Subject: Belt conveyors for our transfer lines

We run distribution centres and need a roller bed belt conveyor to bridge between existing conveyors. It will carry cartons and totes one way, level, indoors, two shifts a day. We expect to take 300 a year.

The goods are up to 350 mm wide, at least 350 mm long and up to 40 kg each, with 454 kg in all on the belt. Belt speed should be 0.15 to 0.25 m/s.

Each unit fills an opening of 3670 mm between the neighbours' end flanges. Their side frames are 482.6 mm apart inside and they carry at 807 mm above the floor; please match that within 5 mm. Each flange has two 11 mm holes, 44.5 mm apart vertically about a height of 745 mm, and 527 mm apart across the line. Floors are out by up to 12 mm. Overall width must stay under 750 mm, because of the aisle, and mass under 250 kg, for our lifting gear. A 300 N sideways shove at belt height must not tip it.

Our stores hold 373 W, 1725 rpm, 460 V three-phase motors with a thermal switch in the winding and the NEMA 56C face (114.3 mm pilot, four bolts on 149.2 mm, 15.875 mm shaft). Please use them. Our starter's cord ends in a female M12 power plug, M-coded, and the starter must drop out if the motor overheats.

Where the belt runs onto a pulley or a return-side roller, openings across the belt may be 6.35 mm at most. Small cartons must not drop into the gap at the loading end, and anything caught there must come free at under 70 N. Our fitters must be able to change a carrying roller without unbolting the frame.

We are aiming at a works cost of 2,600 dollars. You are a sheet-metal and machine shop: please plan for no more than 3,000 dollars of special tooling, and for the one welder you have on each shift.

## Design

**What the line asks for**

1. **Belt pull.** The goods weigh 454 × 9.81 = 4454 N. With 0.09 allowed for rolling resistance, the belt needs about 400 N. One 40 kg carton may rock on a single roller, so each roller is sized for 400 N.

2. **Frame load.** Goods plus about 100 kg of bed give 5435 N over 3048 mm, or 0.89 N/mm on each side channel.

**Getting the motor under the belt**

3. **Motor below the discharge end, chain up to the end pulley.** A right-angle gear motor beside the frame would make the width 300 + 283 + 194 = 777 mm, over the 750 limit. A drum motor would fit, but leaves the stocked motors unused. Hung below, the motor's terminal box and the chain guard stand out, the guard furthest, and the width is 300 + 378 = 678 mm.

4. **Two reductions.** A 30:1 worm reducer straight on the pulley would give 57.5 rpm and 0.43 m/s, which is too fast. A 13:27 chain brings the pulley to 27.7 rpm and the belt to 0.21 m/s. Torque is 2.065 N m × 62.3 × 0.78 × 0.95 = 95 N m, or about 1340 N in the belt. The chain pulls 48.3 N m / 33.17 mm, or about 1460 N.

5. **A snub roller for grip.** With 900 N in the return run and a friction of 0.25, a plain half turn passes 900 × (e^0.785 − 1) = 1070 N, so the belt would slip before the motor reached its rating. A snub wraps the belt 210 degrees round the ribbed rubber lagging and passes 1350 N, over three times what the goods need but barely the motor's 1340 N, on an assumed friction.

6. **Drive shaft.** S355, with 30 mm journals. The chain runs 59 mm outside the bearing: 1460 × 59 / 2651 = 32 MPa in bending, or 45 MPa with the torque; fatigue at the disc welds is still to be worked out.

**A light bed that takes rollers from the side**

7. **Formed side channels, 105 × 41.3 × 2.66 mm.** Hot-rolled 100 mm channel weighs 10.6 kg/m against 3.7, which adds some 42 kg and would take the conveyor, at up to 217 kg, past the mass limit. Over the longest span, 1886 mm, bending is 0.89 × 1886² / 8 / 14,300 = 28 MPa.

8. **Twenty rollers at 152.4 mm in the bed.** A 350 mm carton has at least two under it, except just ahead of the drive pulley, where a ribbed pan under the belt helps to carry it. The hexagon axle holes repeat every 38.1 mm, so rollers can be set closer. Each axle is sprung: pressed in by 29 mm, it frees its far end, and the roller comes out with the frame bolted.

9. **Deeper end frames.** Plates of 3.42 mm reach 210 mm down, twice the channel's depth, and carry pulleys, snubs and end stands. Short knee channels back up the tail plates; a shelf on each drive plate does the same there. The outer flanges take the neighbours' hole pattern.

**Tension, tracking and nips**

10. **Screw take-up at the tail.** A weighted loop would need more rollers, each with a nip to guard. Two M16 screws move the tail bearings 40 mm out, which takes up 80 mm of a 7.3 m belt, and 55 mm in, for lacing. Pins in the lower guides stop the bearings.

11. **A nip guard that travels.** A fixed guard would open its gap as the pulley moves. This one is clamped in the bearings' pockets by the screw collars. A second snub leads the return run level onto the pulley, so the 3.5 mm gap holds over the whole stroke.

12. **Steering.** The pulleys are crowned by 1 mm on the radius. The drive snub's far end moves 5 mm each way by a jack screw, on the side free of the chain guard. Its nip guard sits on the snub's axle and bolts and moves with it.

13. **Loading gap.** A loose roller lies in open vees behind the tail pulley. An upright wall holds it against the goods; the other side is a 60 degree ramp, so a trapped object pushes it up and away. It weighs 1.44 kg, so it lifts out with 14 N.

**Standing on an uneven floor**

14. **Three stands of nested channels.** Slotted legs slide over drilled uprights, and two angle rungs tie each pair against a sideways shove. A pivot bolt and an arc slot let the legs be set plumb.

**Supply**

15. **An M12 power inlet under the terminal box.** Two of its pins put the motor's thermal protector in series with the starter coil. A flexible lead bonds the motor to the frame, because it hangs on coated rails.

**Making 300 a year**

- **Frame, guards and stands:** S235 sheet, laser-cut, bent and powder coated. Roll-forming or stamping tools would exceed the tooling money. Inside bend radii equal the thickness, and corners stay open.
- **Return trough and guard rim:** cut flat, then rolled.
- **Guides, blocks and struts:** sawn bar or strut section, drilled and tapped where needed.
- **Rollers:** sawn tube, zinc plated, swaged onto bought bearings.
- **Shafts, screws, collars and posts:** turned. The drive shaft's keyseat and the screws' squares are milled.
- **Welding:** kept to small groups such as end plates, pulleys, feet, rungs and guards. The long frame is bolted, which spares the one welder and lets it be coated in pieces.
- **Bought:** motor, reducer, chain, sprockets, bearings, laced belt, inlet and fasteners.

**Putting it together**

1. Weld and coat the groups; build the rollers and pulleys.
2. Bolt the crossbraces to the far channel, enter the rollers and close with the near channel.
3. Hang the return roller and its trough.
4. Build the tail end: plates, nip guard, pulley from above, snub tray, bearings, guides and screws.
5. Build the drive end: plates with bearings, pulley and snub, then jack screw and guards.
6. Bolt on the stands, then the struts and rails for the motor.
7. Wire the motor on the bench, bolt it to the reducer, and hang both on the rails. Fit the bond.
8. Fit guard back, sprockets, chain and cover.
9. Thread the belt, close it with its pin, drop in the loose roller, tension and track.

**Check against the brief**

- **Opening and frames:** met between the flanges, 3670 mm long and 482.6 mm inside, with the flange pattern at both ends. The length leaves no play, so draw it with a minus tolerance and shims. The chain guard, outside the frame's 565 mm width, reaches 6 mm past the drive end, so the buyer must confirm that the neighbour is clear there.
- **Carrying height:** met, 807 mm.
- **Floor out by 12 mm:** met, with some work. As bolted, the end stands rise 15 mm but the middle one only 1.6 mm. With its lower rung and bolts one hole higher, the middle stand rises 31 mm. Level upward from the floor's highest point.
- **Width:** met, 678 mm against 750.
- **Mass:** met on estimate, 190 kg; adding up the pieces gives nearer 217 kg, against 250. Weigh the first one.
- **Speed:** met, 0.21 m/s, within 0.15 to 0.25.
- **454 kg:** belt pull met, 1340 N against 400 N. The frame is to be tested: 28 MPa is low, but the local margin at the hexagon holes near the tail isn't settled by hand. Proof-load the first frame with 6700 N.
- **Goods size:** met, on a 406 mm belt.
- **Sideways shove:** met. It tips with 300 × 0.807 = 242 N m; toward the heavier motor side the weight resists with about 190 × 9.81 × 0.24 = 447 N m, before anchors.
- **Nip openings:** met at the tail pulley and rollers; at the drive pulley, met only if the pan is set with a gauge. They are 3.5 mm at the rollers, up to 4.5 mm at the tail pulley's crowned ends, and at most 5.3 mm from the drive lagging's ribs, or 6.3 mm in its 2 mm grooves. The play in the pan's and bearings' bolt holes could take that last gap over the limit, so gauge it before tightening. Before release, make the pan's nose 2 mm longer, for 5.2 mm.
- **Loading gap:** bridging met. Belt and loose roller are 41 mm apart in the running position and 94 mm with the take-up fully in, against goods 350 mm long. Release is to be tested; it is estimated at 23 to 52 N against 70, depending on friction and take-up position.
- **Roller change:** met, once the belt is slackened and opened at its pin.
- **Motor, plug and overheating:** met at the conveyor. The buyer has yet to say whether the cord's pins 4 and 5 carry the starter's coil circuit.
- **Two shifts a day:** not shown; work out the life of bearings, chain and belt lacing.
- **Works cost:** not costed. Laser-cut sheet, the bolted frame, the stocked motor and catalogue drive parts serve it. Price it against 2,600 dollars.
- **Tooling and welding:** not shown. Price the swaging rolls, weld jigs and lagging die against 3,000 dollars, and time the welds for one welder a shift.

Two more points stay open. There is no brake, so friction alone stops the belt; ask the buyer if its run-on suits the line. The chain guard stands 14 mm above the belt, outside the frame, so goods much wider than specified could touch it; if those may come, a side guide must be added.

design.py (build123d, millimetres) builds the pieces and their assembly, and ends with product, the parts list, where each made piece names the folder of its shop programs. Part 1 of 5:

FILE: design.py
import math

from build123d import *


# Roller bed belt conveyor with an underslung end drive.
# Sizes are in the bed's own frame: x runs with the goods from the bed's middle, and the near side, with the chain, is -y.
HEADING = -90

# ---- Stock
GA16, GA12, GA10 = 1.52, 2.66, 3.42  # sheet; every inside bend radius is one thickness
PLATE_THIN, PLATE_MID, PLATE_THICK = 4.76, 6.35, 9.53
RELIEF = 1  # a bend stops this short of the next one's zone, which leaves a pan's corners open
CORNER_GAP = 0.5  # between two flanges that meet
EDGE, PLATE_CORNER = 0.5, 3  # chamfer on machined edges, radius on the corners of small plates
PASS_ROOM = 4  # a cut-out is so much wider than the shaft or roller that passes it
NIP_GAP = 3.5  # from a nip guard to the belt, and to its pulley or roller
CAST_EDGE, RUNNING = 1.5, 0.05  # on bought units: a casting's edge, and the gap round what turns
SIDES = NEAR, FAR = -1, 1

# ---- Fasteners. A hexagon is given by its flats, its height and its flange's diameter.
BOLT, BOLT_PITCH, BOLT_HOLE, BOLT_LEAD = 10, 1.5, 11, 0.6
HEADS = {5: (8, 3.5), 10: (16, 6.4), 14: (21, 8.8)}  # ISO 4017
NUTS = {4: (7, 3.2), 5: (8, 4.7), 10: (16, 8.4), 14: (21, 12.8)}  # ISO 4032
FLANGE_HEAD, SERRATED_NUT = (15, 8.6, 22.3), (15, 10, 21.8)  # DIN 6921, DIN 6923
FLANGE_RIM, FLANGE_ROOT = 1.5, 3  # their flanges' thickness
THIN_NUT, WELD_NUT, INCH_HEAD = (24, 8), (17, 8), (14.29, 6)  # ISO 4035 M16, DIN 929 M10, 3/8-16
WELD_NUT_HOLE, WELD_NUT_COLLAR = 12.5, (12.4, 1.15)  # DIN 929 M10: the sheet's hole, H11; the centring collar, 12.5 d11: across, high
NYLON_COLLARS = {10: (15, 12.8, 3), 14: (19.7, 16.8, 4.2)}  # ISO 7040: foot, top, height
CAP_HEAD, CAP_SOCKET = 16, 8  # ISO 4762 M10
BUTTON_HEADS = {4: (7.6, 0.33, 2.2, 3.1), 5: (9.5, 0.41, 2.75, 3.8)}  # ISO 7380: across, rim, height, flat top
BUTTON_SOCKETS = {4: (2.5, 1.3), 5: (3, 1.56)}
CARRIAGE_HEAD, CARRIAGE_NECK = (22.3, 1, 5.8, 4), 4  # ISO 8678 M10
SPRING_PINS, PIN_LENGTH = {4: (0.8, 0.75, 0.48), 5: (1, 1, 0.6)}, 24  # ISO 8752: wall, lead, slot
SET_SCREW, SET_SCREW_PITCH, RING_SCREW_LENGTH, HUB_SCREW_LENGTH = 6, 1, 6, 10  # ISO 4026
CHANNEL_NUT_WIDTH, CHANNEL_NUT_THICK, CHANNEL_NUT_PLAY = 19, 9.5, 0.4
CHANNEL_NUT_CORNER, CHANNEL_NUT_GROOVE = 8, 1

# ---- Bed
BED_END = 1524
HALF = 241.3  # 19 in between frames
FLANGE = 41.3
OUTSIDE = HALF + FLANGE
GAUGE = 22.2  # line of the flange holes, from the web's inner face
BOLT_Y = HALF + GAUGE
TOP, DEPTH = 798, 105
BED_MID, BED_BOTTOM, PLATE_BOTTOM = TOP - DEPTH / 2, TOP - DEPTH, TOP - 2 * DEPTH
HEX_PITCH, HEX_HOLES, HEX_HOLE = 38.1, 79, 11.5  # roller frame, for 7/16 in hexagon axles
KNEE = 304.8  # the end frames reach this far under the bed
KNEE_BOLTS = (BED_END - 228.6, BED_END - 76.2)
FLANGE_HOLES = (25.4, 76.2, 228.6, 381, 438, 1086, 1143, 1244.6, *KNEE_BOLTS)  # each way from the middle
CHANNEL_LENGTH, KNEE_LENGTH = 2 * (BED_END - PLATE_THIN), KNEE - 2 * PLATE_THIN  # plates are welded on over their ends
COUPLING_PITCH, COUPLING_HOLE = 44.5, 27
COUPLING_ZS = (BED_MID + COUPLING_PITCH / 2, BED_MID - COUPLING_PITCH / 2)
KNEE_MID, KNEE_Z = BED_MID - DEPTH, COUPLING_ZS[1] - DEPTH
BRACE_XS, BRACE_Z, BRACE_PITCH = (-1337, -459, 459, 1337), 718, 76.2
BRACE_WIDTH, BRACE_DEPTH, BRACE_TAB, BRACE_DROP = 120, 22, 36, 21

# ---- Rollers
ROLLER_D, ROLLER_WALL, AXLE = 48.3, 1.6, 11.112
ROLLER_Z, ROLLER_PITCH = TOP - 18, 4 * HEX_PITCH
ROLLER_XS = [3 * HEX_PITCH - BED_END + k * ROLLER_PITCH for k in range(20)]
GAP_ROLLER_X = -1550
RACE_IN, RACE_OUT, END_PLAY, AXLE_PLAY = 15, 4.5, 0.5, 0.16  # a bearing's inner race, from the tube's end
RACE_WALL, BALLS_AT, BALLS_WIDTH, BALLS_RISE = 4.5, -6, 6, 5
CUP_DEPTH, CUP_FLANGE, CUP_LIP, CUP_LEAD, CUP_PRESS = 14, 3, 4, 1, 0.04  # its outer cup
SWAGE, SWAGE_LENGTH = 0.8, 3  # the tube's ends are rolled down into a neck on each cup
TUBE_LENGTH = 2 * (HALF - END_PLAY - RACE_OUT)
AXLE_LENGTH = 540
STAKE, STAKE_RISE, STAKE_PLAY = 3, 2, 0.2  # ears pinched up from the axle
SPRING_FITTED, SPRING_FREE = 50, 62
SPRING = (16.5, 1.2, 9)  # outside, wire, active coils
WASHER = (13, 24, 2.5)  # bore, outside, thickness
RETURN_X, RETURN_Z, RETURN_BOLT_PITCH = 50.8, 650, 50.8
RETURN_WIDTH, RETURN_TIP, RETURN_SHOULDER, RETURN_DEPTH = 92, 38, 22, 66
TROUGH_R, TROUGH_TOP = ROLLER_D / 2 + NIP_GAP + GA16, ROLLER_D / 2 - NIP_GAP  # the return roller's guard, from the roller's axis
TROUGH_LENGTH, TROUGH_TAB, TROUGH_TAB_ZS, TROUGH_SLOT, TAB_PLAY = 2 * (HALF - END_PLAY), 8, (5, 17), 3, 0.25
POP_X, POP_BRACKET = -1810, (-18, 20, -22, TOP - ROLLER_Z)  # the bracket, from the axle: back, front, foot, top
POP_SLOT, POP_RAMP, POP_LIP, POP_LIP_CORNER = 12, 60, 9, 1.5  # the seat's width; the slope, height and corners of its side away from the pulley
POP_TUBE_LENGTH, POP_AXLE_LENGTH = TUBE_LENGTH - 2 * PLATE_THIN, 2 * (HALF - END_PLAY)

# ---- Belt and pulleys
BELT_WIDTH, BELT = 406.4, 3
BELT_TENSION, BELT_PULL = 900, 400  # N: in the return run, set at the take-up; and what the rated load adds to the top run
BELT_Z = ROLLER_Z + ROLLER_D / 2  # underside of the top run
SAG, SAG_R = 8, 5000  # the return run hangs between its rollers
LACING_X, LACING_WIDTH, LACING_SHEET, LACING_PROUD = 1577, 42, 0.6, 0.3
HOOKS, HOOK_PITCH, HOOK_TAIL = 31, 12.7, 9
LACING_TOOTH, LACING_TOOTH_XS, CLINCH = (0.6, 3), (-16.5, -10), (2.5, 0.3)  # two rows of teeth, and their turned-over tips: long, proud
LOOP_WIDTH, LOOP_D, LACING_PIN = 5.6, BELT + 2 * LACING_PROUD, 2.2
LACING_LENGTH, LACING_Z = (HOOKS + 0.5) * HOOK_PITCH, BELT / 2  # its pin, above the belt's underside
FACE, CROWN = 457.2, 1  # the outer thirds of a pulley's face fall by CROWN
SHELL_D = 127  # the tube of both pulleys
DRIVE_D, DRIVE_BORE, DRIVE_SEAT = 139.7, 119, 120
DRIVE_X, DRIVE_Z = 1754, BELT_Z - DRIVE_D / 2
LAGGING_RIBS, LAGGING_GROOVE = 60, 2
LAGGING_BORE = SHELL_D + 0.2  # room for the cement
EDGE_SCREWS, EDGE_SCREW_FIRST, EDGE_SCREW_IN = 6, 39, 17  # a ring at each end of the lagging, in its grooves: count, first angle, from the end
EDGE_SCREW, EDGE_SCREW_PITCH, EDGE_SCREW_LENGTH, EDGE_SCREW_HOLE = 4, 0.7, 8, 4.5
EDGE_SCREW_SEAT = DRIVE_D / 2 - 3  # the heads are drawn down flush into the rubber
TAIL_D, TAIL_BORE, TAIL_SEAT = 126, 117.4, 118.5
TAIL_X, TAIL_Z = -1685, BELT_Z - TAIL_D / 2
DISC_SET, DISC_PLAY, VENT, VENT_AT = 6, 0.4, 6.5, 38
SEAT_DEPTH = DISC_SET + PLATE_MID  # each disc stops on a shoulder in its shell
SHAFT_D, JOURNAL, SHOULDER_Y = 31.75, 30, 246  # journals h9, for 206 bearing inserts
JOURNAL_PLAY, SHOULDER_R, SHAFT_LEAD = 0.03, 0.8, 1
TAIL_SHAFT_END, DRIVE_SHAFT_END, KEYED_END = 295, 288, 352
KEY_WIDTH, KEY_HEIGHT, KEY_LENGTH, KEY_SEAT, KEY_PLAY = 8, 7, 25, 4, 0.3  # DIN 6885

# ---- Snubs. Round the drive snub, sizes are in its own frame: x runs along the belt toward the drive pulley, and y toward the belt.
SNUB_D, SNUB_WALL, SNUB_AXLE, SNUB_HEX_HOLE = 63.5, 3, 17.462, 17.9
SNUB_SLOPE, SNUB_RUN = 30, 50  # the belt between pulley and snub; it wraps the pulley by 210 degrees
SNUB_X, SNUB_Z, _ = Vector(DRIVE_X, DRIVE_Z) - Vector(SNUB_RUN, (DRIVE_D + SNUB_D) / 2 + BELT).rotate(Axis.Z, -SNUB_SLOPE)
SNUB_FRAME = Pos(SNUB_X, SNUB_Z) * Rot(0, 0, -SNUB_SLOPE)
SNUB_TUBE_LENGTH, SNUB_AXLE_LENGTH = TUBE_LENGTH - 2 * GA10, 2 * (HALF + GA10 + PLATE_MID - END_PLAY)
SNUB_BOLTS, TRACKING = ((44, -15), (0, -48)), 10
SNUB_BOSS, SNUB_EAR, SNUB_TAB_HOLE = 22, 13, 21  # radii of its plates and tabs round axle and bolts; a tab's hole passes the axle's corners
SNUB_GUARD_HEEL, SNUB_GUARD_TOP = (52, -GA12 / 2), SNUB_D / 2 - NIP_GAP
SNUB_GUARD_ENDS = SNUB_GUARD_TOP + BELT  # its edge beside the belt: 4.5 at most from the crowned lagging, which still passes a strayed belt's lacing
KEEPER, KEEPER_LENGTH = 22.225, 28
JACK_AT, JACK_LUG, JACK_SCREW = -34, (32, 26), 50  # the lug's inner face; its width and height; the screw's length
JACK_OUT = PLATE_MID + KEEPER / 2  # the screw's axis, from the drive plate
TAIL_SNUB_X, TAIL_SNUB_Z = -1490, TAIL_Z - (TAIL_D + ROLLER_D) / 2 - BELT  # it leads the belt level onto the tail pulley
TAIL_SNUB_BRACKET, AXLE_PASS = 30, 14

# ---- End frames
FRAME_END, END_HOLE = 1835, 24
END_LENGTH = FRAME_END - BED_END
SHAFT_SLOT = 48
UCFL_LENGTH, UCFL_WIDTH, UCFL_PITCH, UCFL_HOLE = 148, 80, 117, 16  # UCFL206
UCFL_FLANGE, UCFL_MIDDLE, UCFL_HEIGHT, UCFL_HOLLOW = 14, 18, 31, (68.8, 4.9)
UCFL_BOSS, UCFL_NIPPLE, UCFL_PAD = (76, 74), 40, 12  # the boss at its foot and top; the nipple's pad: from the axis, across
UCFL_SLANT, BEARING_BOLT, BEARING_BOLT_HOLE = 45, 14, 15  # the upper bolt lies toward the discharge
BEARING_BOLTS = [Vector(DRIVE_X, DRIVE_Z) + Vector(s * UCFL_PITCH / 2, 0).rotate(Axis.Z, UCFL_SLANT) for s in SIDES]
RING_D, RING_SHORT, RING_LONG, RING_SCREW, RING_ANGLES = 39.7, 15.9, 22.2, 17.2, (90, 210)  # 206 insert
INSERT_D, INSERT_WIDTH, INSERT_BALLS = 62, 19, (50, 8)  # the row of balls: diameter, width
NIPPLE = ((7, 6), (4.4, 11))  # a grease nipple's body and tip: diameter, height
ELBOW_THREAD, ELBOW_PITCH, ELBOW_SHANK, ELBOW_BODY, ELBOW_AT = 6, 1, 5.5, (9, 12.5), 8  # grease nipple DIN 71412 C
ELBOW_NECK, ELBOW_BEAD, ELBOW_BEAD_AT, ELBOW_REACH = 4.9, 6.5, 9, 12  # its head
TOP_HOLE_X = 1600
BUTT_HEIGHT, BUTT_LEG, BUTT_SHOULDER, BUTT_TIP, BUTT_BOLT = 90, 42, 20, 28, 24
PAN_FROM, PAN_TO, PAN_NOSE, PAN_TOP, PAN_DEPTH, PAN_BOLT_XS, PAN_BOLT_Z = 1545, 1697, 18, TOP + 2, 38, (1582, 1660), 776
PAN_LIP, PAN_RIB, PAN_RIB_X, PAN_RIB_LENGTH = 22, 19.05, 1680, 470  # a lip and a rib carry the goods across the pan
BELT_GUARD_FROM, BELT_GUARD_TO, BELT_GUARD_BOLTS = 1412, 1548, (1498.6, 1530)
LIP, LIP_PLAY = 20, 3  # its lips stand up between the plates
SPARE_HOLES = (1346.2, 1422.4)
TAIL_NOTCH, TAIL_NOTCH_DEPTH = (-1790, -1690), 12
TAKE_OUT, TAKE_IN = 40, 55  # outward it takes up 1.1% of stretch; inward it gives slack to lace the belt
TAIL_SLOT, TAIL_SLOT_FROM, TAIL_SLOT_TO = 40, -1760, -1576  # clears shaft and nip carrier; its outer end opens upward
UCT_WAYS, UCT_GROOVE, UCT_HEIGHT, UCT_WIDTH, UCT_SHOE = 89, 12, 102, 28, 57  # UCT206
UCT_BOSS, UCT_NOSE, UCT_NOSE_HEIGHT, UCT_SHIELD, UCT_DISH = 84, 70, 56, 1, 4
UCT_POCKET, UCT_POCKET_HEIGHT, UCT_HOLE = (44, 60), 37, 22  # take the screw and its collar
UCT_PLAY = 0.1  # over the lower guide
GUIDE_SPACER, GUIDE_SPACER_D = 12.7, 19.05
GUIDE_FROM, GUIDE_TO, GUIDE_HEIGHT, GUIDE_BOLT_XS, GUIDE_BOLT_Z = -1826, -1530, 44.45, (-1808, -1543), 669
GUIDE_TOP = TAIL_Z - UCT_WAYS / 2 - UCT_PLAY
STOP_PIN, STOP_PROUD, STOP_HOLE_DEPTH, STOP_HOLE_POINT = 5, 8, 20, 1.5
STOP_XS = (TAIL_X - TAKE_OUT - (UCT_SHOE + STOP_PIN) / 2, TAIL_X + TAKE_IN + (UCT_SHOE + STOP_PIN) / 2)
UPPER_GUIDE_FROM, UPPER_GUIDE_TO, UPPER_GUIDE = -1822, -1565, 7.938
UPPER_GUIDE_X = (UPPER_GUIDE_FROM + UPPER_GUIDE_TO) / 2
GUIDE_SCREW, GUIDE_SCREW_PITCH, GUIDE_SCREW_LENGTH, GUIDE_SCREW_HOLE, GUIDE_SCREW_XS = 5, 0.8, 10, 5.5, (-1809, -1670, -1585)
TAKEUP_OUT = GA10 + GUIDE_SPACER + PLATE_THICK / 2  # plane of the take-up, from the web's inner face
SCREW_D, SCREW_PITCH, SCREW_LENGTH, SCREW_HOLE = 16, 2, 195, 18
SCREW_NECK, SCREW_SQUARE, SCREW_FLATS = 13, 10, 14  # square to DIN 79, within the thread's root
PILOT_D, PILOT_LENGTH, COLLAR_BORE, COLLAR_D, COLLAR_LENGTH = 11.9, 15, 12, 25.4, 12
PIN_D, PIN_AT = 4, PILOT_LENGTH - COLLAR_LENGTH / 2
BLOCK_THICK, BLOCK_WIDTH, BLOCK_HEIGHT = 15.875, 28.575, 70
BLOCK_THREADS = ((SCREW_D, SCREW_PITCH, [(TAKEUP_OUT - GAUGE, TAIL_Z - BED_MID)]), (BOLT, BOLT_PITCH, [(0, z - BED_MID) for z in COUPLING_ZS]))
BLOCK_FACE = -BED_END - GA10 - BLOCK_THICK
JAM_RUN = BLOCK_FACE - THIN_NUT[1] - TAIL_X - UCT_NOSE  # from the block to the bearing's nose
TAIL_GUARD_FROM, TAIL_GUARD_DEPTH, TAIL_GUARD_SLIDE = -1826, 62, 14
TAIL_GUARD_TO, TAIL_GUARD_Z = TAIL_SNUB_X + TROUGH_R, TAIL_SNUB_Z - TROUGH_R
NIP_WEB, NIP_FOOT = 90, NIP_GAP - TAIL_D / 2  # the tail pulley's nip guard, from the pulley's axis
CARRIER_PLAY, CARRIER_RIM, CARRIER_FOOT = 2, 7, (78, -52)
CARRIER_TONGUE, CARRIER_REACH, CARRIER_HOLE = UCT_POCKET_HEIGHT - 1, 40, 12.7
NIP_LENGTH = 2 * (HALF - CARRIER_PLAY - GA10)

# ---- Stands
PIVOT_WIDTH, PIVOT_TIP, PIVOT_SHOULDER, PIVOT_DEPTH, PIVOT_PITCH, TILT = 203.2, 50.8, 25.4, 116, 152.4, 40
PIVOT_SHEET, PIVOT_HOLE, PIVOT_FLANGE_HOLE = PLATE_THIN, 10.5, 12
END_STAND = FRAME_END - PIVOT_WIDTH / 2
STANDS = (("tail", -END_STAND, PLATE_BOTTOM), ("middle", -PIVOT_PITCH, BED_BOTTOM), ("drive", END_STAND, PLATE_BOTTOM))
STAND_BOLTS = {name: (x - PIVOT_PITCH / 2, x + PIVOT_PITCH / 2) for name, x, _ in STANDS}
SLOT_WASHER = (11.1, 25.4, 2)  # bore, outside, thickness
FIRST_HOLE, HOLE_PITCH, UPRIGHT_HOLES = 36, 45.7, 12  # the upright's holes, down from the frame
UPRIGHT_WIDTH, UPRIGHT_LENGTH, UPRIGHT_HEAD, LEG_FLANGE = 63.5, 558.8, 19, 34.9
LEG_WIDTH, LEG_TOP, LEG_SLOT, LEG_SLOT_ZS = 69.85, 470, 127, (229, 396)
FOOT_LENGTH, FOOT_WIDTH, FOOT_CORNER, FOOT_PITCH, FOOT_HOLE = 171.5, 44.5, 16, 133.4, 14
RUNG_LEG, RUNG_APEX, TAB_WIDTH, TAB_LENGTH = 47.6, 18, 38.1, 120.6
UPRIGHT_Y = OUTSIDE - PIVOT_SHEET
LEG_Y, TAB_Y = UPRIGHT_Y + GA12, UPRIGHT_Y - GA12
FOOT_Y = LEG_Y - LEG_FLANGE / 2
RUNG_LENGTH = 2 * (TAB_Y - PLATE_THIN)
RUNG_HOLES = {"tail": (2, 7), "middle": (2, 9), "drive": (2, 7)}  # the hole behind each rung's middle
LEG_HOLES = {"tail": (3, 6, 8), "middle": (5, 8, 10), "drive": (3, 6, 8)}

# ---- Chain drive
CHAIN_PITCH, CHAIN_LINKS, CHAIN_ROLLER, CHAIN_PIN = 15.875, 76, 10.16, 5.08  # 10B-1
CHAIN_INSIDE, CHAIN_INNER, CHAIN_WIDTH, CHAIN_HEIGHT, CHAIN_WAIST, CHAIN_PLATE = 9.65, 13.28, 19.6, 14.73, 11.8, 1.6
SMALL_TEETH, LARGE_TEETH, SMALL_HUB, LARGE_HUB = 13, 27, (47, 30), (85, 35)  # a hub: across, and long with the teeth
TOOTH_WIDTH, TOOTH_RISE, SPROCKET_SCREW, CHAIN_Y = 9.1, 3.4, 15, -322
CHAIN_SLACKEN, CHAIN_TIGHTEN = 2.5, 12.5  # the reducer slides so far each way: enough for 1.5% of wear
KEY_Y = CHAIN_Y - (SMALL_HUB[1] - TOOTH_WIDTH) / 2
SMALL_R, LARGE_R = (CHAIN_PITCH / 2 / math.sin(math.pi / n) for n in (SMALL_TEETH, LARGE_TEETH))
CHAIN_SPREAD = 0  # half the angle between the runs, in radians; it settles with the centre distance
for _ in range(8):
    CHAIN_RUN = (CHAIN_LINKS - (SMALL_TEETH + LARGE_TEETH) / 2 - (LARGE_TEETH - SMALL_TEETH) * CHAIN_SPREAD / math.pi) / 2
    CHAIN_SPREAD = math.atan2(LARGE_R - SMALL_R, CHAIN_RUN * CHAIN_PITCH)
CENTRES = math.hypot(CHAIN_RUN * CHAIN_PITCH, LARGE_R - SMALL_R)

# ---- Motor, reducer and their base
MOTOR_Y, MOTOR_Z = -200, 357
WORM_CENTRES, RATIO, OUTPUT_D = 66.7, 30, 25
OUTPUT_Z = MOTOR_Z + WORM_CENTRES
CHAIN_ANGLE = math.degrees(math.asin((DRIVE_Z - OUTPUT_Z) / CENTRES))
OUTPUT_X = DRIVE_X - CENTRES * math.cos(math.radians(CHAIN_ANGLE))
REDUCER_LENGTH, REDUCER_WIDTH, REDUCER_SUMP = 164, 110, 60
INPUT_FACE, INPUT_FLANGE, REDUCER_BOLTS, REDUCER_TAP, WORM_D = 130, 12, (127, 60), 21, 38
INPUT_NECK, INPUT_RECESS, INPUT_HOLE, QUILL_D, QUILL_AT = (120, 92), 4.5, 10.4, 30, 6
CASE_END, CASE_SIDE, CASE_FLOOR, CASE_ROOF, CASE_CAP, CASE_CORNER = 20, 15, 12, 24, 8, 4  # walls round the oil
WHEEL_WIDTH, WHEEL_HUB, MESH_PLAY = 26, 40, 0.3
SIDE_COVER, SIDE_BOLT_CIRCLE, SIDE_BOLT = ((110, 6), (56, 12)), 88, (13, 11)  # across, high
END_CAP_D, END_CAP_SEAM = 88, (4, 2)  # the seam: wide, deep
PLUG_D, PLUG_SOCKET, PLUG_PROUD, LEVEL_Z, DRAIN_AT = 18, 8, 2.5, -4, (8, 18)
BREATHER, BREATHER_AT = (14, 12), (60, 16)
MOTOR_X = OUTPUT_X - INPUT_FACE
C_PILOT, C_CIRCLE, C_BOLT, C_SHAFT, C_SHAFT_LENGTH, C_KEY = 114.3, 149.2, 9.525, 15.875, 52, 4.76  # NEMA 56C
C_SPIGOT, C_KEY_AT, C_KEY_LENGTH, C_KEY_FLOOR, C_TAP, C_PITCH = 3.2, 32, 32, 5.2, 18, 1.588
C_PILOT_PLAY, C_SHAFT_PLAY, QUILL_DEPTH = 0.06, 0.02, 54  # in the reducer's input
MOTOR_D, MOTOR_LENGTH, SHIELD_D, SHIELD_LENGTH = 176, 256, 184, 66
COWL_D, COWL_LENGTH, COWL_CORNER, COWL_WALL, COWL_LUGS, COWL_LUG = 194, 42, 14, 1.5, 12, (14, 10)  # a lug: width, length
VENTS, VENT_PITCH, VENT_WIDTH, VENT_FIELD = 11, 12, 6, 140  # the cowl's air inlet
FAN_D, FAN_AT, FAN_ROOM, FAN_WALL, BLADES, BLADE_ROOT, BLADE_HEIGHT = 152, 8, 32, 2, 8, 60, 18  # from the cowl's back
ROTOR_D, ROTOR_HUB, AIR_GAP, END_WALL, WINDING_HEAD = 89, 28, 0.5, 20, 28
BOX_AT, BOX_LENGTH, BOX_HEIGHT, BOX_OUT, BOX_DROP, BOX_FLOOR = -169, 68, 78, 132, 9, 90  # terminal box
BOX_CORNER, BOX_WALL, COVER_THICK, COVER_SCREW_HEAD = 6, 2, 3, (7, 2)
BOX_FOOT, BOX_FOOT_THICK = (-207, -131, 157, 59), 1.5  # its flange on the shell: from, to, first angle, sweep
SHELL_SCREW_AT, SHELL_SCREW_ANGLE = -207, 138
EYE_AT, EYE_LENGTH, EYE_WIDTH, EYE_BAR, EYE_THICK = -156, 62, 30, 8, 6  # lifting eye
MOTOR_PLATES, MOTOR_PLATE = ((-190, -142, 105, 50), (-122, -76, 140, 72)), 0.6  # rating plates: from, to, first angle, sweep; their thickness
MOTOR_WATTS, MOTOR_RPM, WORM_EFFICIENCY, CHAIN_EFFICIENCY = 373, 1725, 0.78, 0.95
STRUT, STRUT_MOUTH, STRUT_LIP, STRUT_BEND = 41.3, 22.3, 7.1, 1  # 1-5/8 in strut channel, as rolled
STRUT_XS, STRUT_LENGTH = (1270, 1574.8), 563
RAIL_Y, RAIL_PITCH, RAIL_LENGTH = -261, 215.9, STRUT_XS[1] - STRUT_XS[0] + STRUT
RAIL_YS, BASE_Y = (RAIL_Y, RAIL_Y + RAIL_PITCH), RAIL_Y + RAIL_PITCH / 2
RAIL_TOP, RAIL_BOTTOM = PLATE_BOTTOM - STRUT, PLATE_BOTTOM - 2 * STRUT
BASE_LENGTH, BASE_WIDTH, BASE_BOLT_PITCH = 226, 256, 198
REDUCER_OFFSET = MOTOR_Y - BASE_Y  # it hangs toward the chain
REDUCER_TOP = RAIL_BOTTOM - PLATE_MID
LOCK_WASHER, LOCK_SPLIT = (10.2, 18.1, 2.2), 1  # bore, outside, thickness
PUSH_BAR, PUSH_X, PUSH_DROP, PUSH_SCREW = 22.225, 1583, 12, 100

# ---- Wiring. In the terminal box, places are in its own frame: from the middle of its floor, x toward the reducer, y up, z toward the cover.
MOTOR_AMPS, COIL_AMPS = 1.0, 0.1  # in each phase at 460 V, and through the thermal protector at 120 V
BOX_FRAME, BOX_DEPTH = Pos(BOX_AT, -BOX_FLOOR, -BOX_DROP) * Rot(90, 0, 0), BOX_OUT - BOX_FLOOR
COVER_SCREWS = [(a * (BOX_LENGTH / 2 - BOX_CORNER), b * (BOX_HEIGHT / 2 - BOX_CORNER)) for a in SIDES for b in SIDES]
COVER_SCREW, COVER_SCREW_PITCH, COVER_SCREW_LENGTH, COVER_SCREW_HOLE, COVER_EAR = 4, 0.7, 8, 4.5, (10, 6)  # an ear: across, thick; no tip stands out of it
TERMINAL_PITCH, TERMINAL_ROWS, BARRIER = 19, 20, (2, 18)  # 12 of air between nuts, and a barrier: thick, high
PHASES, PROTECTOR = {1: -1, 2: 0, 3: 1}, {1: -1, 2: 1}  # each one's column on the board
TERMINALS = {**{f"T{n}": (k * TERMINAL_PITCH, TERMINAL_ROWS / 2) for n, k in PHASES.items()}, **{f"P{n}": (k * TERMINAL_PITCH / 2, -TERMINAL_ROWS / 2) for n, k in PROTECTOR.items()}}
BOARD, TERMINAL_STUD, TERMINAL_STUD_PITCH = (58, 40, 8), (4, 18), 0.7
STUD_WASHER, TERMINAL_WASHER = (4.3, 8, 0.5), (4.1, 7.6, 0.9)  # ISO 7092, DIN 127 B
TONGUE = 0.8  # of a crimped ring terminal
LINE_SEAT = BOARD[2] + TONGUE + STUD_WASHER[2] + NUTS[TERMINAL_STUD[0]][1]  # the motor's ring has a nut of its own, and the supply's lies on that
EARTH_AT, EARTH_ANGLE, EARTH_STUD, EARTH_PITCH, EARTH_NUT = (18, -27), 195, (5, 10), 0.8, (8, 5, 11.8)  # on a spot free of paint, where a socket passes the cover's ear
LEAD_AT, LEAD_PITCH, LEAD_HOLE = 32, 4.5, 2.4  # the motor's leads leave the shell in a row above the board
LEAD_XS = {**{f"T{n + coil}": k * TERMINAL_PITCH + side * LEAD_PITCH for n, k in PHASES.items() for coil, side in ((0, 0), (3, -1), (6, 1))},
           **{f"P{n}": k * (TERMINAL_PITCH + 2 * LEAD_PITCH) for n, k in PROTECTOR.items()}}
LEAD_SEAL, LEAD_SEAL_SEAT, LEAD_SEAL_SQUEEZE = (62, 7), 3, 0.5
APRON_THICK, APRON_HOLE = 2, 3  # the board's apron presses the seal round the leads
PHASE_SPLAY, PROTECTOR_SPLAY = 32, 20  # the motor's rings are turned aside from the supply's, which also gives the slack to lift them off
RING_REACH, BARREL_RISE = 16, 1.8  # from a stud to its lead's first bend; a lead's axis above its ring's seat
PROTECTOR_LAYER, LINE_LAYER, SPLICE_LAYER = 22, 31.5, 36  # leads cross the board at three heights, clear of its studs and of each other
MOTOR_LEAD_LENGTHS = {"phase": 22, "coil": 66, "protector": 73}  # free, from the seal
CONDUIT, CONDUIT_AT = 22.2, (0, -BOX_HEIGHT / 2, 22)  # for 1/2 in conduit fittings
INLET_THREAD, INLET_PITCH, INLET_SHANK, INLET_HEX, INLET_NUT = 21.3, 1.814, 10, (24, 3.5), (27, 4)  # 1/2-14 NPT
INLET_BARREL, INLET_BARREL_PITCH, INLET_CUP = (12, 10), 1, (9.6, 9)  # M12 power, M-coded, IEC 61076-2-111: across, long
INLET_PIN, INLET_PIN_CIRCLE, INLET_LEAD_CIRCLE = (1, 6), 6, 8
INLET_CAP, INLET_CAP_DEPTH = (14.5, 9), 8  # seals it until the site's cord is plugged on
INLET_LEADS = {"1": 150, "2": 90, "3": 30, "4": 210, "5": 330, "PE": 270}  # where each pin's lead leaves the potting
INLET_LEAD_LENGTHS = {"T1": 86, "T2": 79, "T3": 86, "P1": 58, "P2": 58, "earth": 80}  # free, from the potting
LINE_FAN, LINE_TURN = (-23, -6), 30  # in y: where the phases part and where they reach their columns; where they turn back to their rings
PROTECTOR_LOOP, EARTH_LOOP = ((20, -21, 26), (28, -15, 19)), ((-18, -23, 16), (-27, -26, 9), (-18, -32, 2))
BOND, BOND_PITCH, BOND_TONGUE, BOND_WASHER = 5, 0.8, 1, (5.1, 9.2, 1.2)  # the lead that bonds the frame to the motor: its threads, rings and DIN 127 B washers
BOND_PAD_AT, BOND_PAD, BOND_TAP, BOND_SCREW_LENGTH = (-10, 0, SHIELD_D / 2 + 3), (14, 6), 12, 12  # on the motor's end shield
BOND_STUD_FLANGE, BOND_STUD_LENGTH = (12, 3), 13
BOND_X, BOND_STUD_Z = MOTOR_X + BOND_PAD_AT[0], 630  # the lead lies in one plane across the bed, and ends 60 under the return run
BOND_CLIP_Y, BOND_CLIP_Z, BOND_CLIP_SLANT = -142, 569, 40  # the clip's stud on the cross strut, and the lead's slope there
BOND_LOOP, BOND_TAIL = 148, 112  # free lengths; the loop takes the gear motor's whole travel on its rails
CLIP_BORE, CLIP_BAND, CLIP_THICK, CLIP_BEND, CLIP_GAP = 4, 12, 0.8, 1.5, 0.2  # rubber-lined P-clip, DIN 3016-1; it squeezes the 4.6 lead
CLIP_HOLE, CLIP_REACH, CLIP_END = 5.3, 11, 17  # its screw hole; from the bore's axis to that, and to the legs' end
LINER, LINER_WIDTH, LINER_LIP, LINER_WRAP = 1.5, 14.4, 0.8, 270
CLIP_RISE = CLIP_BORE / 2 + LINER + CLIP_THICK

# ---- Chain guard
GUARD_LARGE, GUARD_SMALL, GUARD_DEPTH, GUARD_GAP = 87, 73, 94, 0.5
GUARD_TAPER = math.degrees(math.asin((GUARD_LARGE - GUARD_SMALL) / CENTRES))
GUARD_SCREWS, GUARD_SCREW_OUT = (42, 375), 16.5
GUARD_TAB, GUARD_RELIEF, GUARD_PLAY, GUARD_SHAFT_HOLE = 30, 4, 1.5, 50
RIM_HOLE, HANGING_ANGLE, HANGING_OUT = 6, 42, 82  # the cover hangs by this hole to be coated
OIL_HOLE_AT, OIL_HOLE_OUT = 250, -CHAIN_Y - OUTSIDE  # a second one, in the upper straight, lies over the chain
POSTS = ((1731, 624), (1680, 740))
POST_HEX, POST_LENGTH, POST_CHAMFER = 19.05, FLANGE - GA10, 2.5
LUG_LENGTH, LUG_WIDTH, LUG_THICK, LUG_PITCH, LUG_SLOT = 90, 50.8, 12.7, 64, 13
LUG_X, LUG_Z = OUTPUT_X + 20, REDUCER_TOP - LUG_WIDTH / 2
LUG_BOLTS = [(LUG_X + s * LUG_PITCH / 2, LUG_Z) for s in SIDES]

UP = (Align.CENTER, Align.CENTER, Align.MIN)
DOWN = (Align.CENTER, Align.CENTER, Align.MAX)


# ---- Shared features
def at(origin, z_dir, x_dir=None):
    return Plane(origin, x_dir or ((0, 1, 0) if z_dir[0] else (1, 0, 0)), z_dir).location


def outward(side, x, z, out=0):
    """On a side of the frame, so far out from the web's inner face: y is up, z points outward."""
    return at((x, side * (HALF + out), z), (0, side, 0), (-side, 0, 0))


def inward(side, x, z, y):
    return at((x, side * y, z), (0, -side, 0), (side, 0, 0))


def outline(*corners):
    """A flat face through these corners."""
    area = sum(a[0] * b[1] - a[1] * b[0] for a, b in zip(corners, corners[1:] + corners[:1]))
    with BuildSketch() as face:
        Polygon(*(corners if area > 0 else corners[::-1]), align=None)
    return face.sketch


def span(x0, x1, y0, y1):
    return outline((x0, y0), (x1, y0), (x1, y1), (x0, y1))


def stepped(*steps):
    """A round boss on z = 0; each step is a diameter and a height."""
    with BuildPart() as boss:
        for d, height in steps:
            Cylinder(d / 2, height, align=UP)
    return boss.part


def flange(start, end, t, reach, ears=(0, 0)):
    """A square bend up from a sheet on z = 0 that lies left of the line start to end, which is the flange's outer face.
    Ears lengthen the flat part past the bend, to close a corner."""
    start, end = Vector(*start), Vector(*end)
    along = (end - start).normalized()
    plane = Plane(start, Vector(0, 0, 1).cross(along), along)
    with BuildPart() as bent:
        with BuildSketch(plane):
            with BuildLine():
                RadiusArc((2 * t, 0), (0, 2 * t), 2 * t)
                Polyline((0, 2 * t), (0, reach), (t, reach), (t, 2 * t))
                RadiusArc((t, 2 * t), (2 * t, t), -t)
                Line((2 * t, t), (2 * t, 0))
            make_face()
        extrude(amount=(end - start).length, dir=along)
        if any(ears):
            with BuildSketch(plane.offset(-ears[0])):
                add(span(0, t, 2 * t + RELIEF, reach))
            extrude(amount=(end - start).length + sum(ears), dir=along)
    return bent.part


def wrapped(wheels, grow=0):
    """The face inside a band that runs clockwise round wheels (x, y, r); r is negative for a wheel outside the band."""
    wheels = [(Vector(x, y), r + grow) for x, y, r in wheels]
    normals = []
    for (a, ra), (b, rb) in zip(wheels, wheels[1:] + wheels[:1]):
        heading = math.atan2(b.Y - a.Y, b.X - a.X) + math.asin((rb - ra) / (b - a).length)
        normals.append(Vector(-math.sin(heading), math.cos(heading)))
    with BuildSketch() as face:
        with BuildLine():
            for k, (centre, r) in enumerate(wheels):
                before, after, (following, next_r) = normals[k - 1], normals[k], wheels[(k + 1) % len(wheels)]
                TangentArc(centre + before * r, centre + after * r, tangent=(before.Y, -before.X))
                Line(centre + after * r, following + after * next_r)
        make_face()
    return face.sketch


def channel(length, width, reach):
    """A 12 gauge channel along x, its web on z = 0."""
    with BuildPart() as formed:
        Box(length, width - 4 * GA12, GA12, align=UP)
        for s in SIDES:
            add(flange((s * length / 2, s * width / 2), (-s * length / 2, s * width / 2), GA12, reach))
    return formed.part


def formed_angle(length, width, reach):
    """A 12 gauge angle, its heel along y."""
    with BuildPart() as formed:
        extrude(span(2 * GA12, width, -length / 2, length / 2), GA12)
        add(flange((0, length / 2), (0, -length / 2), GA12, reach))
    return formed.part


def gusset(width, tip, shoulder, depth, t):
    """A plate that narrows downward from a flange along y = 0."""
    with BuildPart() as plate:
        half = [(width / 2, -2 * t), (width / 2, -shoulder), (tip / 2, -depth)]
        extrude(outline(*half, *[(-x, y) for x, y in half[::-1]]), t)
        add(flange((width / 2, 0), (-width / 2, 0), t, FLANGE))
    return plate.part


# ---- Bed
def make_side_channel():
    with BuildPart() as side:
        add(channel(CHANNEL_LENGTH, DEPTH, FLANGE))
        with BuildSketch():
            with Locations((0, ROLLER_Z - BED_MID)), GridLocations(HEX_PITCH, 0, HEX_HOLES, 1):
                RegularPolygon(HEX_HOLE / 2, 6, major_radius=False, rotation=30)
            with Locations(*[(x, BRACE_Z - BED_MID) for x in BRACE_XS]), GridLocations(BRACE_PITCH, 0, 2, 1):
                Circle(BOLT_HOLE / 2)
        extrude(amount=GA12, mode=Mode.SUBTRACT)
        with BuildSketch(Plane.XZ.offset(DEPTH / 2)):
            with Locations(*[(s * x, GAUGE) for x in FLANGE_HOLES for s in SIDES]):
                Circle(BOLT_HOLE / 2)
        extrude(amount=-GA12, mode=Mode.SUBTRACT)
    return side.part


def make_knee_channel():
    with BuildPart() as knee:
        add(channel(KNEE_LENGTH, DEPTH, FLANGE))
        with BuildSketch(Plane.XZ.offset(-DEPTH / 2)):
            with Locations(*[(x - BED_END + KNEE / 2, GAUGE) for x in KNEE_BOLTS]):
                Circle(BOLT_HOLE / 2)
        extrude(amount=GA12, mode=Mode.SUBTRACT)
    return knee.part


def end_cap(*holes):
    """Butts on a channel's end, and is welded to its web and both flanges. Each hole: its height above the channel's middle, and its diameter."""
    with BuildPart() as plate:
        with BuildSketch() as blank:
            add(span(-GAUGE, FLANGE - GAUGE, -DEPTH / 2, DEPTH / 2))
            fillet(blank.vertices().group_by(Axis.X)[0], 2 * GA12)  # flush with the channel's bends
            for z, d in holes:
                with Locations((0, z)):
                    Circle(d / 2, mode=Mode.SUBTRACT)
        extrude(amount=PLATE_THIN / 2, both=True)
    return plate.part


def make_coupling_plate():
    return end_cap((0, COUPLING_HOLE), *[(z - BED_MID, BOLT_HOLE) for z in COUPLING_ZS])


def make_knee_plate():
    return end_cap((KNEE_Z - KNEE_MID, BOLT_HOLE))


def make_crossbrace():
    x, y, back = BRACE_WIDTH / 2, HALF, 2 * GA12
    with BuildPart() as brace:
        Box(2 * (x - back), 2 * (y - back), GA12, align=UP)
        for s in SIDES:
            add(flange((s * x, -s * (y - back)), (s * x, s * (y - back)), GA12, BRACE_DEPTH))
            add(flange((s * (x - back), s * y), (-s * (x - back), s * y), GA12, BRACE_TAB))
        with BuildSketch(Plane.XZ):
            with Locations((0, BRACE_DROP)), GridLocations(BRACE_PITCH, 0, 2, 1):
                Circle(BOLT_HOLE / 2)
        extrude(amount=HALF, both=True, mode=Mode.SUBTRACT)
    return brace.part


def make_return_bracket():
    with BuildPart() as bracket:
        add(gusset(RETURN_WIDTH, RETURN_TIP, RETURN_SHOULDER, RETURN_DEPTH, GA12))
        with BuildSketch():
            with Locations((0, RETURN_Z - BED_BOTTOM)):
                RegularPolygon(HEX_HOLE / 2, 6, major_radius=False, rotation=30)
                with GridLocations(2 * TROUGH_R + TAB_PLAY - TROUGH_SLOT, 0, 2, 1):  # for the guard's tabs
                    add(span(-TROUGH_SLOT / 2, TROUGH_SLOT / 2, TROUGH_TAB_ZS[0], TROUGH_TAB_ZS[1] + 2 * TAB_PLAY))
        extrude(amount=GA12, mode=Mode.SUBTRACT)
        with BuildSketch(Plane.XZ):
            with Locations((0, GAUGE)), GridLocations(RETURN_BOLT_PITCH, 0, 2, 1):
                SlotCenterToCenter(TRACKING, BOLT_HOLE)
        extrude(amount=GA12, mode=Mode.SUBTRACT)
    return bracket.part


def make_return_guard():
    """A trough round the return roller, up to the belt on both sides. Its tabs are caught in the brackets, so it is skewed with the roller."""
    with BuildPart() as trough:
        with BuildSketch(Plane.XZ):
            for r, mode in ((TROUGH_R, Mode.ADD), (TROUGH_R - GA16, Mode.SUBTRACT)):
                with Locations((0, TROUGH_TOP)):
                    SlotCenterToCenter(2 * TROUGH_TOP, 2 * r, rotation=90, mode=mode)
            add(span(-ROLLER_D, ROLLER_D, -ROLLER_D, TROUGH_TOP), mode=Mode.INTERSECT)
        extrude(amount=TROUGH_LENGTH / 2, both=True)
        with BuildSketch(Plane.XZ), GridLocations(2 * TROUGH_R - GA16, 0, 2, 1):
            add(span(-GA16 / 2, GA16 / 2, *TROUGH_TAB_ZS))
        extrude(amount=TROUGH_LENGTH / 2 + TROUGH_TAB, both=True)
    return trough.part


# ---- Rollers: the axis is z, the spring is at +z
def tube(d, bore, length, align=Align.CENTER):
    with BuildPart() as cut:
        Cylinder(d / 2, length, align=align)
        Cylinder(bore / 2, length, align=align, mode=Mode.SUBTRACT)
    return cut.part


def spring_seat():
    return TUBE_LENGTH / 2 - RACE_IN - SPRING_FITTED


def axle_stroke():
    """Pressed in so far against its spring, an axle frees its far end."""
    return AXLE_LENGTH / 2 - HALF + END_PLAY


def axle(flats, length):
    with BuildPart() as bar:
        with BuildSketch():
            RegularPolygon(flats / 2, 6, major_radius=False)
        extrude(amount=length / 2, both=True)
    return bar.part

def make_bearing_cup(d, wall, flats):
    seat, rim, race = d / 2 - wall + CUP_PRESS / 2, d / 2 - SWAGE, flats / 2 + RACE_WALL + RUNNING
    with BuildPart() as cup:
        with BuildSketch(Plane.XZ) as section:
            add(outline((race, -CUP_DEPTH), (seat - CUP_LEAD, -CUP_DEPTH), (seat, 2 * CUP_LEAD - CUP_DEPTH), (seat, -SWAGE_LENGTH), (seat - SWAGE, 0),
                        (rim, 0), (rim, CUP_FLANGE), (seat - CUP_LIP, CUP_FLANGE), (seat - CUP_LIP - CUP_LEAD, EDGE), (race, EDGE)))
            fillet(section.vertices().group_by(Axis.X)[-1].sort_by(Axis.Y)[-1], CUP_FLANGE - EDGE)
            with Locations((race, BALLS_AT)):
                Rectangle(2 * BALLS_RISE, BALLS_WIDTH + 2 * RUNNING, mode=Mode.SUBTRACT)
        revolve(axis=Axis.Z)
    return cup.part


def make_bearing_race(flats):
    with BuildPart() as race:
        with Locations((0, 0, -RACE_IN)):
            Cylinder(flats / 2 + RACE_WALL, RACE_IN + RACE_OUT, align=UP)
        with Locations((0, 0, BALLS_AT)):
            Cylinder(flats / 2 + RACE_WALL + BALLS_RISE, BALLS_WIDTH)  # the row of balls
        with BuildSketch():
            RegularPolygon((flats + AXLE_PLAY) / 2, 6, major_radius=False)
        extrude(amount=RACE_IN, both=True, mode=Mode.SUBTRACT)
    return race.part


def swaged_tube(d, wall, length):
    skin = [(d / 2 - SWAGE, -length / 2), (d / 2, SWAGE_LENGTH - length / 2), (d / 2, length / 2 - SWAGE_LENGTH), (d / 2 - SWAGE, length / 2)]
    with BuildPart() as swaged:
        with BuildSketch(Plane.XZ):
            add(outline(*skin, *[(r - wall, z) for r, z in skin[::-1]]))
        revolve(axis=Axis.Z)
    return swaged.part


def make_roller_tube():
    return swaged_tube(ROLLER_D, ROLLER_WALL, TUBE_LENGTH)


def make_pop_out_tube():
    return swaged_tube(ROLLER_D, ROLLER_WALL, POP_TUBE_LENGTH)


def make_tail_snub_tube():
    return make_pop_out_tube()


def make_snub_tube():
    return swaged_tube(SNUB_D, SNUB_WALL, SNUB_TUBE_LENGTH)


def make_roller_axle():
    """Ears bear on one bearing and on the spring's washer; a lower pair ends the stroke."""
    with BuildPart() as bar:
        add(axle(AXLE, AXLE_LENGTH))
        with Locations((0, 0, RACE_IN - TUBE_LENGTH / 2 + STAKE / 2), (0, 0, spring_seat() - WASHER[2] - STAKE / 2)):
            Box(STAKE, WASHER[0] + STAKE_RISE, STAKE)
        with Locations((0, 0, TUBE_LENGTH / 2 - RACE_IN - axle_stroke())):
            Box(STAKE, WASHER[0] - STAKE_PLAY, STAKE, align=DOWN)
    return bar.part


def make_pop_out_axle():
    return axle(AXLE, POP_AXLE_LENGTH)


def make_tail_snub_axle():
    """Shut in between the knee channels; it draws out lengthwise once the tail guard is down."""
    return make_pop_out_axle()


def make_snub_axle():
    """Shut in between the keepers; it draws out lengthwise once the far snub plate is off."""
    return axle(SNUB_AXLE, SNUB_AXLE_LENGTH)


def make_roller_spring():
    return tube(SPRING[0], SPRING[0] - 2 * SPRING[1], SPRING_FITTED, UP)


def make_washer(bore, d, thick):
    return tube(d, bore, thick, UP)


# ---- Pulleys: the axis is z, the near side is +z
def crowned(d, bore):
    r = d / 2
    with BuildPart() as shell:
        with BuildSketch(Plane.XZ):
            add(outline((bore / 2, -FACE / 2), (r - CROWN, -FACE / 2), (r, -FACE / 6), (r, FACE / 6), (r - CROWN, FACE / 2), (bore / 2, FACE / 2)))
        revolve(axis=Axis.Z)
    return shell.part


def pulley_shell(blank, seat):
    with BuildPart() as shell:
        add(blank)
        with Locations(*ends(Location(), FACE)):  # the discs' seats
            Cylinder(seat / 2, SEAT_DEPTH, align=DOWN, mode=Mode.SUBTRACT)
            Cone(seat / 2, seat / 2 + EDGE, EDGE, align=DOWN, mode=Mode.SUBTRACT)
    return shell.part


def pulley_shaft(far_end, near_end):
    with BuildPart() as shaft:
        with Locations((0, 0, -far_end)):
            Cylinder((JOURNAL - JOURNAL_PLAY) / 2, far_end + near_end, align=UP)
        chamfer(shaft.edges().filter_by(GeomType.CIRCLE), SHAFT_LEAD)
        Cylinder(SHAFT_D / 2, 2 * SHOULDER_Y)
        fillet(shaft.edges(Select.NEW).filter_by(GeomType.CIRCLE), SHOULDER_R)
    return shaft.part


def pulley_disc(seat):
    with BuildPart() as disc:
        with BuildSketch():
            Circle((seat - DISC_PLAY) / 2)
            Circle((SHAFT_D + DISC_PLAY) / 2, mode=Mode.SUBTRACT)
            with Locations((VENT_AT, 0)):
                Circle(VENT / 2, mode=Mode.SUBTRACT)  # lets the hot air out as the last seam is closed
        extrude(amount=PLATE_MID)
    return disc.part


def make_drive_shaft():
    with BuildPart() as shaft:
        add(pulley_shaft(DRIVE_SHAFT_END, KEYED_END))
        with BuildSketch(Plane.YZ.offset(JOURNAL / 2)):
            with Locations((0, -KEY_Y)):
                SlotOverall(KEY_LENGTH, KEY_WIDTH, rotation=90)
        extrude(amount=-KEY_SEAT, mode=Mode.SUBTRACT)
    return shaft.part


def edge_screw_places():
    """Under the heads of the screws that keep the lagging's edges from lifting; z points outward."""
    return [Rot(0, 0, EDGE_SCREW_FIRST + k * 360 / EDGE_SCREWS) * at((EDGE_SCREW_SEAT, 0, s * (FACE / 2 - EDGE_SCREW_IN)), (1, 0, 0))
            for s in SIDES for k in range(EDGE_SCREWS)]


def edge_drilled(blank, d):
    with BuildPart() as drilled:
        add(blank)
        with Locations(*edge_screw_places()):
            Cylinder(d / 2, DRIVE_D - DRIVE_BORE, mode=Mode.SUBTRACT)
    return drilled.part


def make_drive_shell():
    return edge_drilled(pulley_shell(tube(SHELL_D, DRIVE_BORE, FACE), DRIVE_SEAT), EDGE_SCREW)


def make_drive_disc():
    return pulley_disc(DRIVE_SEAT)


def make_lagging():
    """An extruded ribbed sleeve, crowned on a mandrel and cemented on the shell."""
    with BuildPart() as lagging:
        add(crowned(DRIVE_D, LAGGING_BORE))
        with BuildSketch():
            with PolarLocations(DRIVE_D / 2, LAGGING_RIBS, 180 / LAGGING_RIBS):
                Rectangle(2 * LAGGING_GROOVE, LAGGING_GROOVE)
        extrude(amount=FACE / 2, both=True, mode=Mode.SUBTRACT)
    return edge_drilled(lagging.part, EDGE_SCREW_HOLE)


def make_tail_shaft():
    return pulley_shaft(TAIL_SHAFT_END, TAIL_SHAFT_END)


def make_tail_shell():
    return pulley_shell(crowned(TAIL_D, TAIL_BORE), TAIL_SEAT)


def make_tail_disc():
    return pulley_disc(TAIL_SEAT)


def belt_wheels():
    """What the belt's inner face runs round, clockwise from the tail pulley."""
    def sag(a, b):
        return (a[0] + b[0]) / 2, (a[1] - a[2] + b[1] - b[2]) / 2 - SAG + SAG_R, SAG_R

    snub, middle, tail = ((x, z, -d / 2 - BELT) for x, z, d in ((SNUB_X, SNUB_Z, SNUB_D), (RETURN_X, RETURN_Z, ROLLER_D), (TAIL_SNUB_X, TAIL_SNUB_Z, ROLLER_D)))
    return [(TAIL_X, TAIL_Z, TAIL_D / 2), (DRIVE_X, DRIVE_Z, DRIVE_D / 2), snub, sag(snub, middle), middle, sag(middle, tail), tail]


def make_belt():
    """The origin lies in the middle of the top run's underside."""
    wheels = [(x, z - BELT_Z, r) for x, z, r in belt_wheels()]
    with BuildPart() as belt:
        with BuildSketch(Plane.XZ):
            add(wrapped(wheels, BELT))
            add(wrapped(wheels), mode=Mode.SUBTRACT)
        extrude(amount=BELT_WIDTH / 2, both=True)
        with Locations((LACING_X, 0, LACING_Z)):
            Box(LOOP_D + 2 * LACING_SHEET, BELT_WIDTH, LOOP_D, mode=Mode.SUBTRACT)  # between its two ends
            with PolarLocations(0, 2):
                add(make_belt_lacing(), mode=Mode.SUBTRACT)  # the leaves are pressed into both covers
    return belt.part


def make_belt_lacing():
    """A strip folded over one end of the belt, a leaf on each face; its teeth pass through belt and lower leaf, and are clinched under it.
    The pin's axis is y; turned half round, the other strip's loops fall between these."""
    first = (0.75 - HOOKS / 2) * HOOK_PITCH
    ys, tail = [first + k * HOOK_PITCH for k in range(HOOKS)], (HOOK_TAIL - LACING_WIDTH) / 2
    with BuildPart() as lacing:
        with BuildSketch(Plane.XY.offset(LOOP_D / 2), Plane.XY.offset(LACING_SHEET - LOOP_D / 2)):
            add(span(tail, -LOOP_D, -LACING_LENGTH / 2, LACING_LENGTH / 2))
            with Locations(*[(tail, y) for y in ys]):
                Circle(HOOK_TAIL / 2)
                add(span(0, -tail, -LOOP_WIDTH / 2, LOOP_WIDTH / 2))
        extrude(amount=-LACING_SHEET)
        loops = [at((0, y, 0), (0, 1, 0)) for y in ys]
        with Locations(*loops[:-1]):
            add(tube(LOOP_D, LOOP_D - 2 * LACING_SHEET, LOOP_WIDTH))
        with Locations(loops[-1]):  # pinched on the pin
            add(tube(LOOP_D, LACING_PIN, LOOP_WIDTH))
        with Locations(*[(x, y, 0) for x in LACING_TOOTH_XS for y in ys]):
            Box(*LACING_TOOTH, BELT)
            with Locations(((CLINCH[0] - LACING_TOOTH[0]) / 2, 0, -LOOP_D / 2)):
                Box(CLINCH[0], LACING_TOOTH[1], CLINCH[1], align=DOWN)
    return lacing.part


def make_lacing_pin():
    with BuildPart() as pin:
        Cylinder(LACING_PIN / 2, LACING_LENGTH)
    return pin.part


# ---- End frames: the origin lies at the bed's lower corner, on the web's inner face
BEND_ZONE = 2 * GA10
EAR = BEND_ZONE - GA10 - CORNER_GAP


def end_holes():
    """The butt coupling's holes, as seen on Plane.YZ."""
    with BuildSketch() as holes:
        with Locations(*[(z - BED_BOTTOM, GAUGE) for z in (*COUPLING_ZS, KNEE_Z)]):
            Circle(BOLT_HOLE / 2)
    return holes.sketch


def make_near_drive_plate():
    end, edge, shaft = END_LENGTH - BEND_ZONE, DEPTH - BEND_ZONE, DRIVE_X - BED_END
    with BuildPart() as plate:
        with BuildSketch():
            add(outline((-KNEE, -edge), (end, -edge), (end, edge), (0, edge), (0, -BEND_ZONE), (-KNEE, -BEND_ZONE)))
            with Locations((-BEND_ZONE / 2, -BEND_ZONE)):
                Circle(BEND_ZONE / 2, mode=Mode.SUBTRACT)  # relief at the end of the shelf
            with Locations((-BED_END, -BED_BOTTOM)):
                with Locations((DRIVE_X, TOP)):
                    SlotCenterToCenter(2 * (TOP - DRIVE_Z), SHAFT_SLOT, rotation=90, mode=Mode.SUBTRACT)
                with Locations(*BEARING_BOLTS):
                    Circle(BEARING_BOLT_HOLE / 2, mode=Mode.SUBTRACT)  # UCFL 206 frame
                with Locations(SNUB_FRAME):
                    SlotCenterToCenter(TRACKING, SNUB_AXLE + PASS_ROOM, mode=Mode.SUBTRACT)
                    with Locations(*SNUB_BOLTS):
                        Rectangle(TRACKING + BOLT_HOLE, BOLT_HOLE, mode=Mode.SUBTRACT)
                with Locations((BED_END + BUTT_BOLT, BED_MID), *[(x, PAN_BOLT_Z) for x in PAN_BOLT_XS], *POSTS):
                    Circle(BOLT_HOLE / 2, mode=Mode.SUBTRACT)
        extrude(amount=GA10)
        add(flange((-KNEE, -DEPTH), (end, -DEPTH), GA10, FLANGE, (0, EAR)))
        add(flange((END_LENGTH, -edge), (END_LENGTH, edge), GA10, FLANGE, (GA10, GA10)))
        add(flange((end, DEPTH), (shaft + SHAFT_SLOT / 2, DEPTH), GA10, FLANGE, (EAR, 0)))
        add(flange((shaft - SHAFT_SLOT / 2, DEPTH), (0, DEPTH), GA10, FLANGE))
        add(flange((-BEND_ZONE, 0), (-KNEE, 0), GA10, FLANGE))  # the shelf under the bed
        lower = (*STRUT_XS, *SPARE_HOLES, *BELT_GUARD_BOLTS, *STAND_BOLTS["drive"])
        for level, xs in ((GA10 - DEPTH, lower), (0, KNEE_BOLTS), (DEPTH, (TOP_HOLE_X,))):
            with BuildSketch(Plane.XZ.offset(-level)):
                with Locations(*[(x - BED_END, GAUGE) for x in xs]):
                    Circle(BOLT_HOLE / 2)
            extrude(amount=GA10, mode=Mode.SUBTRACT)
        with BuildSketch(Plane.YZ.offset(END_LENGTH)):
            add(end_holes())
            with Locations((DEPTH / 2, GAUGE)):
                Circle(END_HOLE / 2)
        extrude(amount=-GA10, mode=Mode.SUBTRACT)
    return plate.part
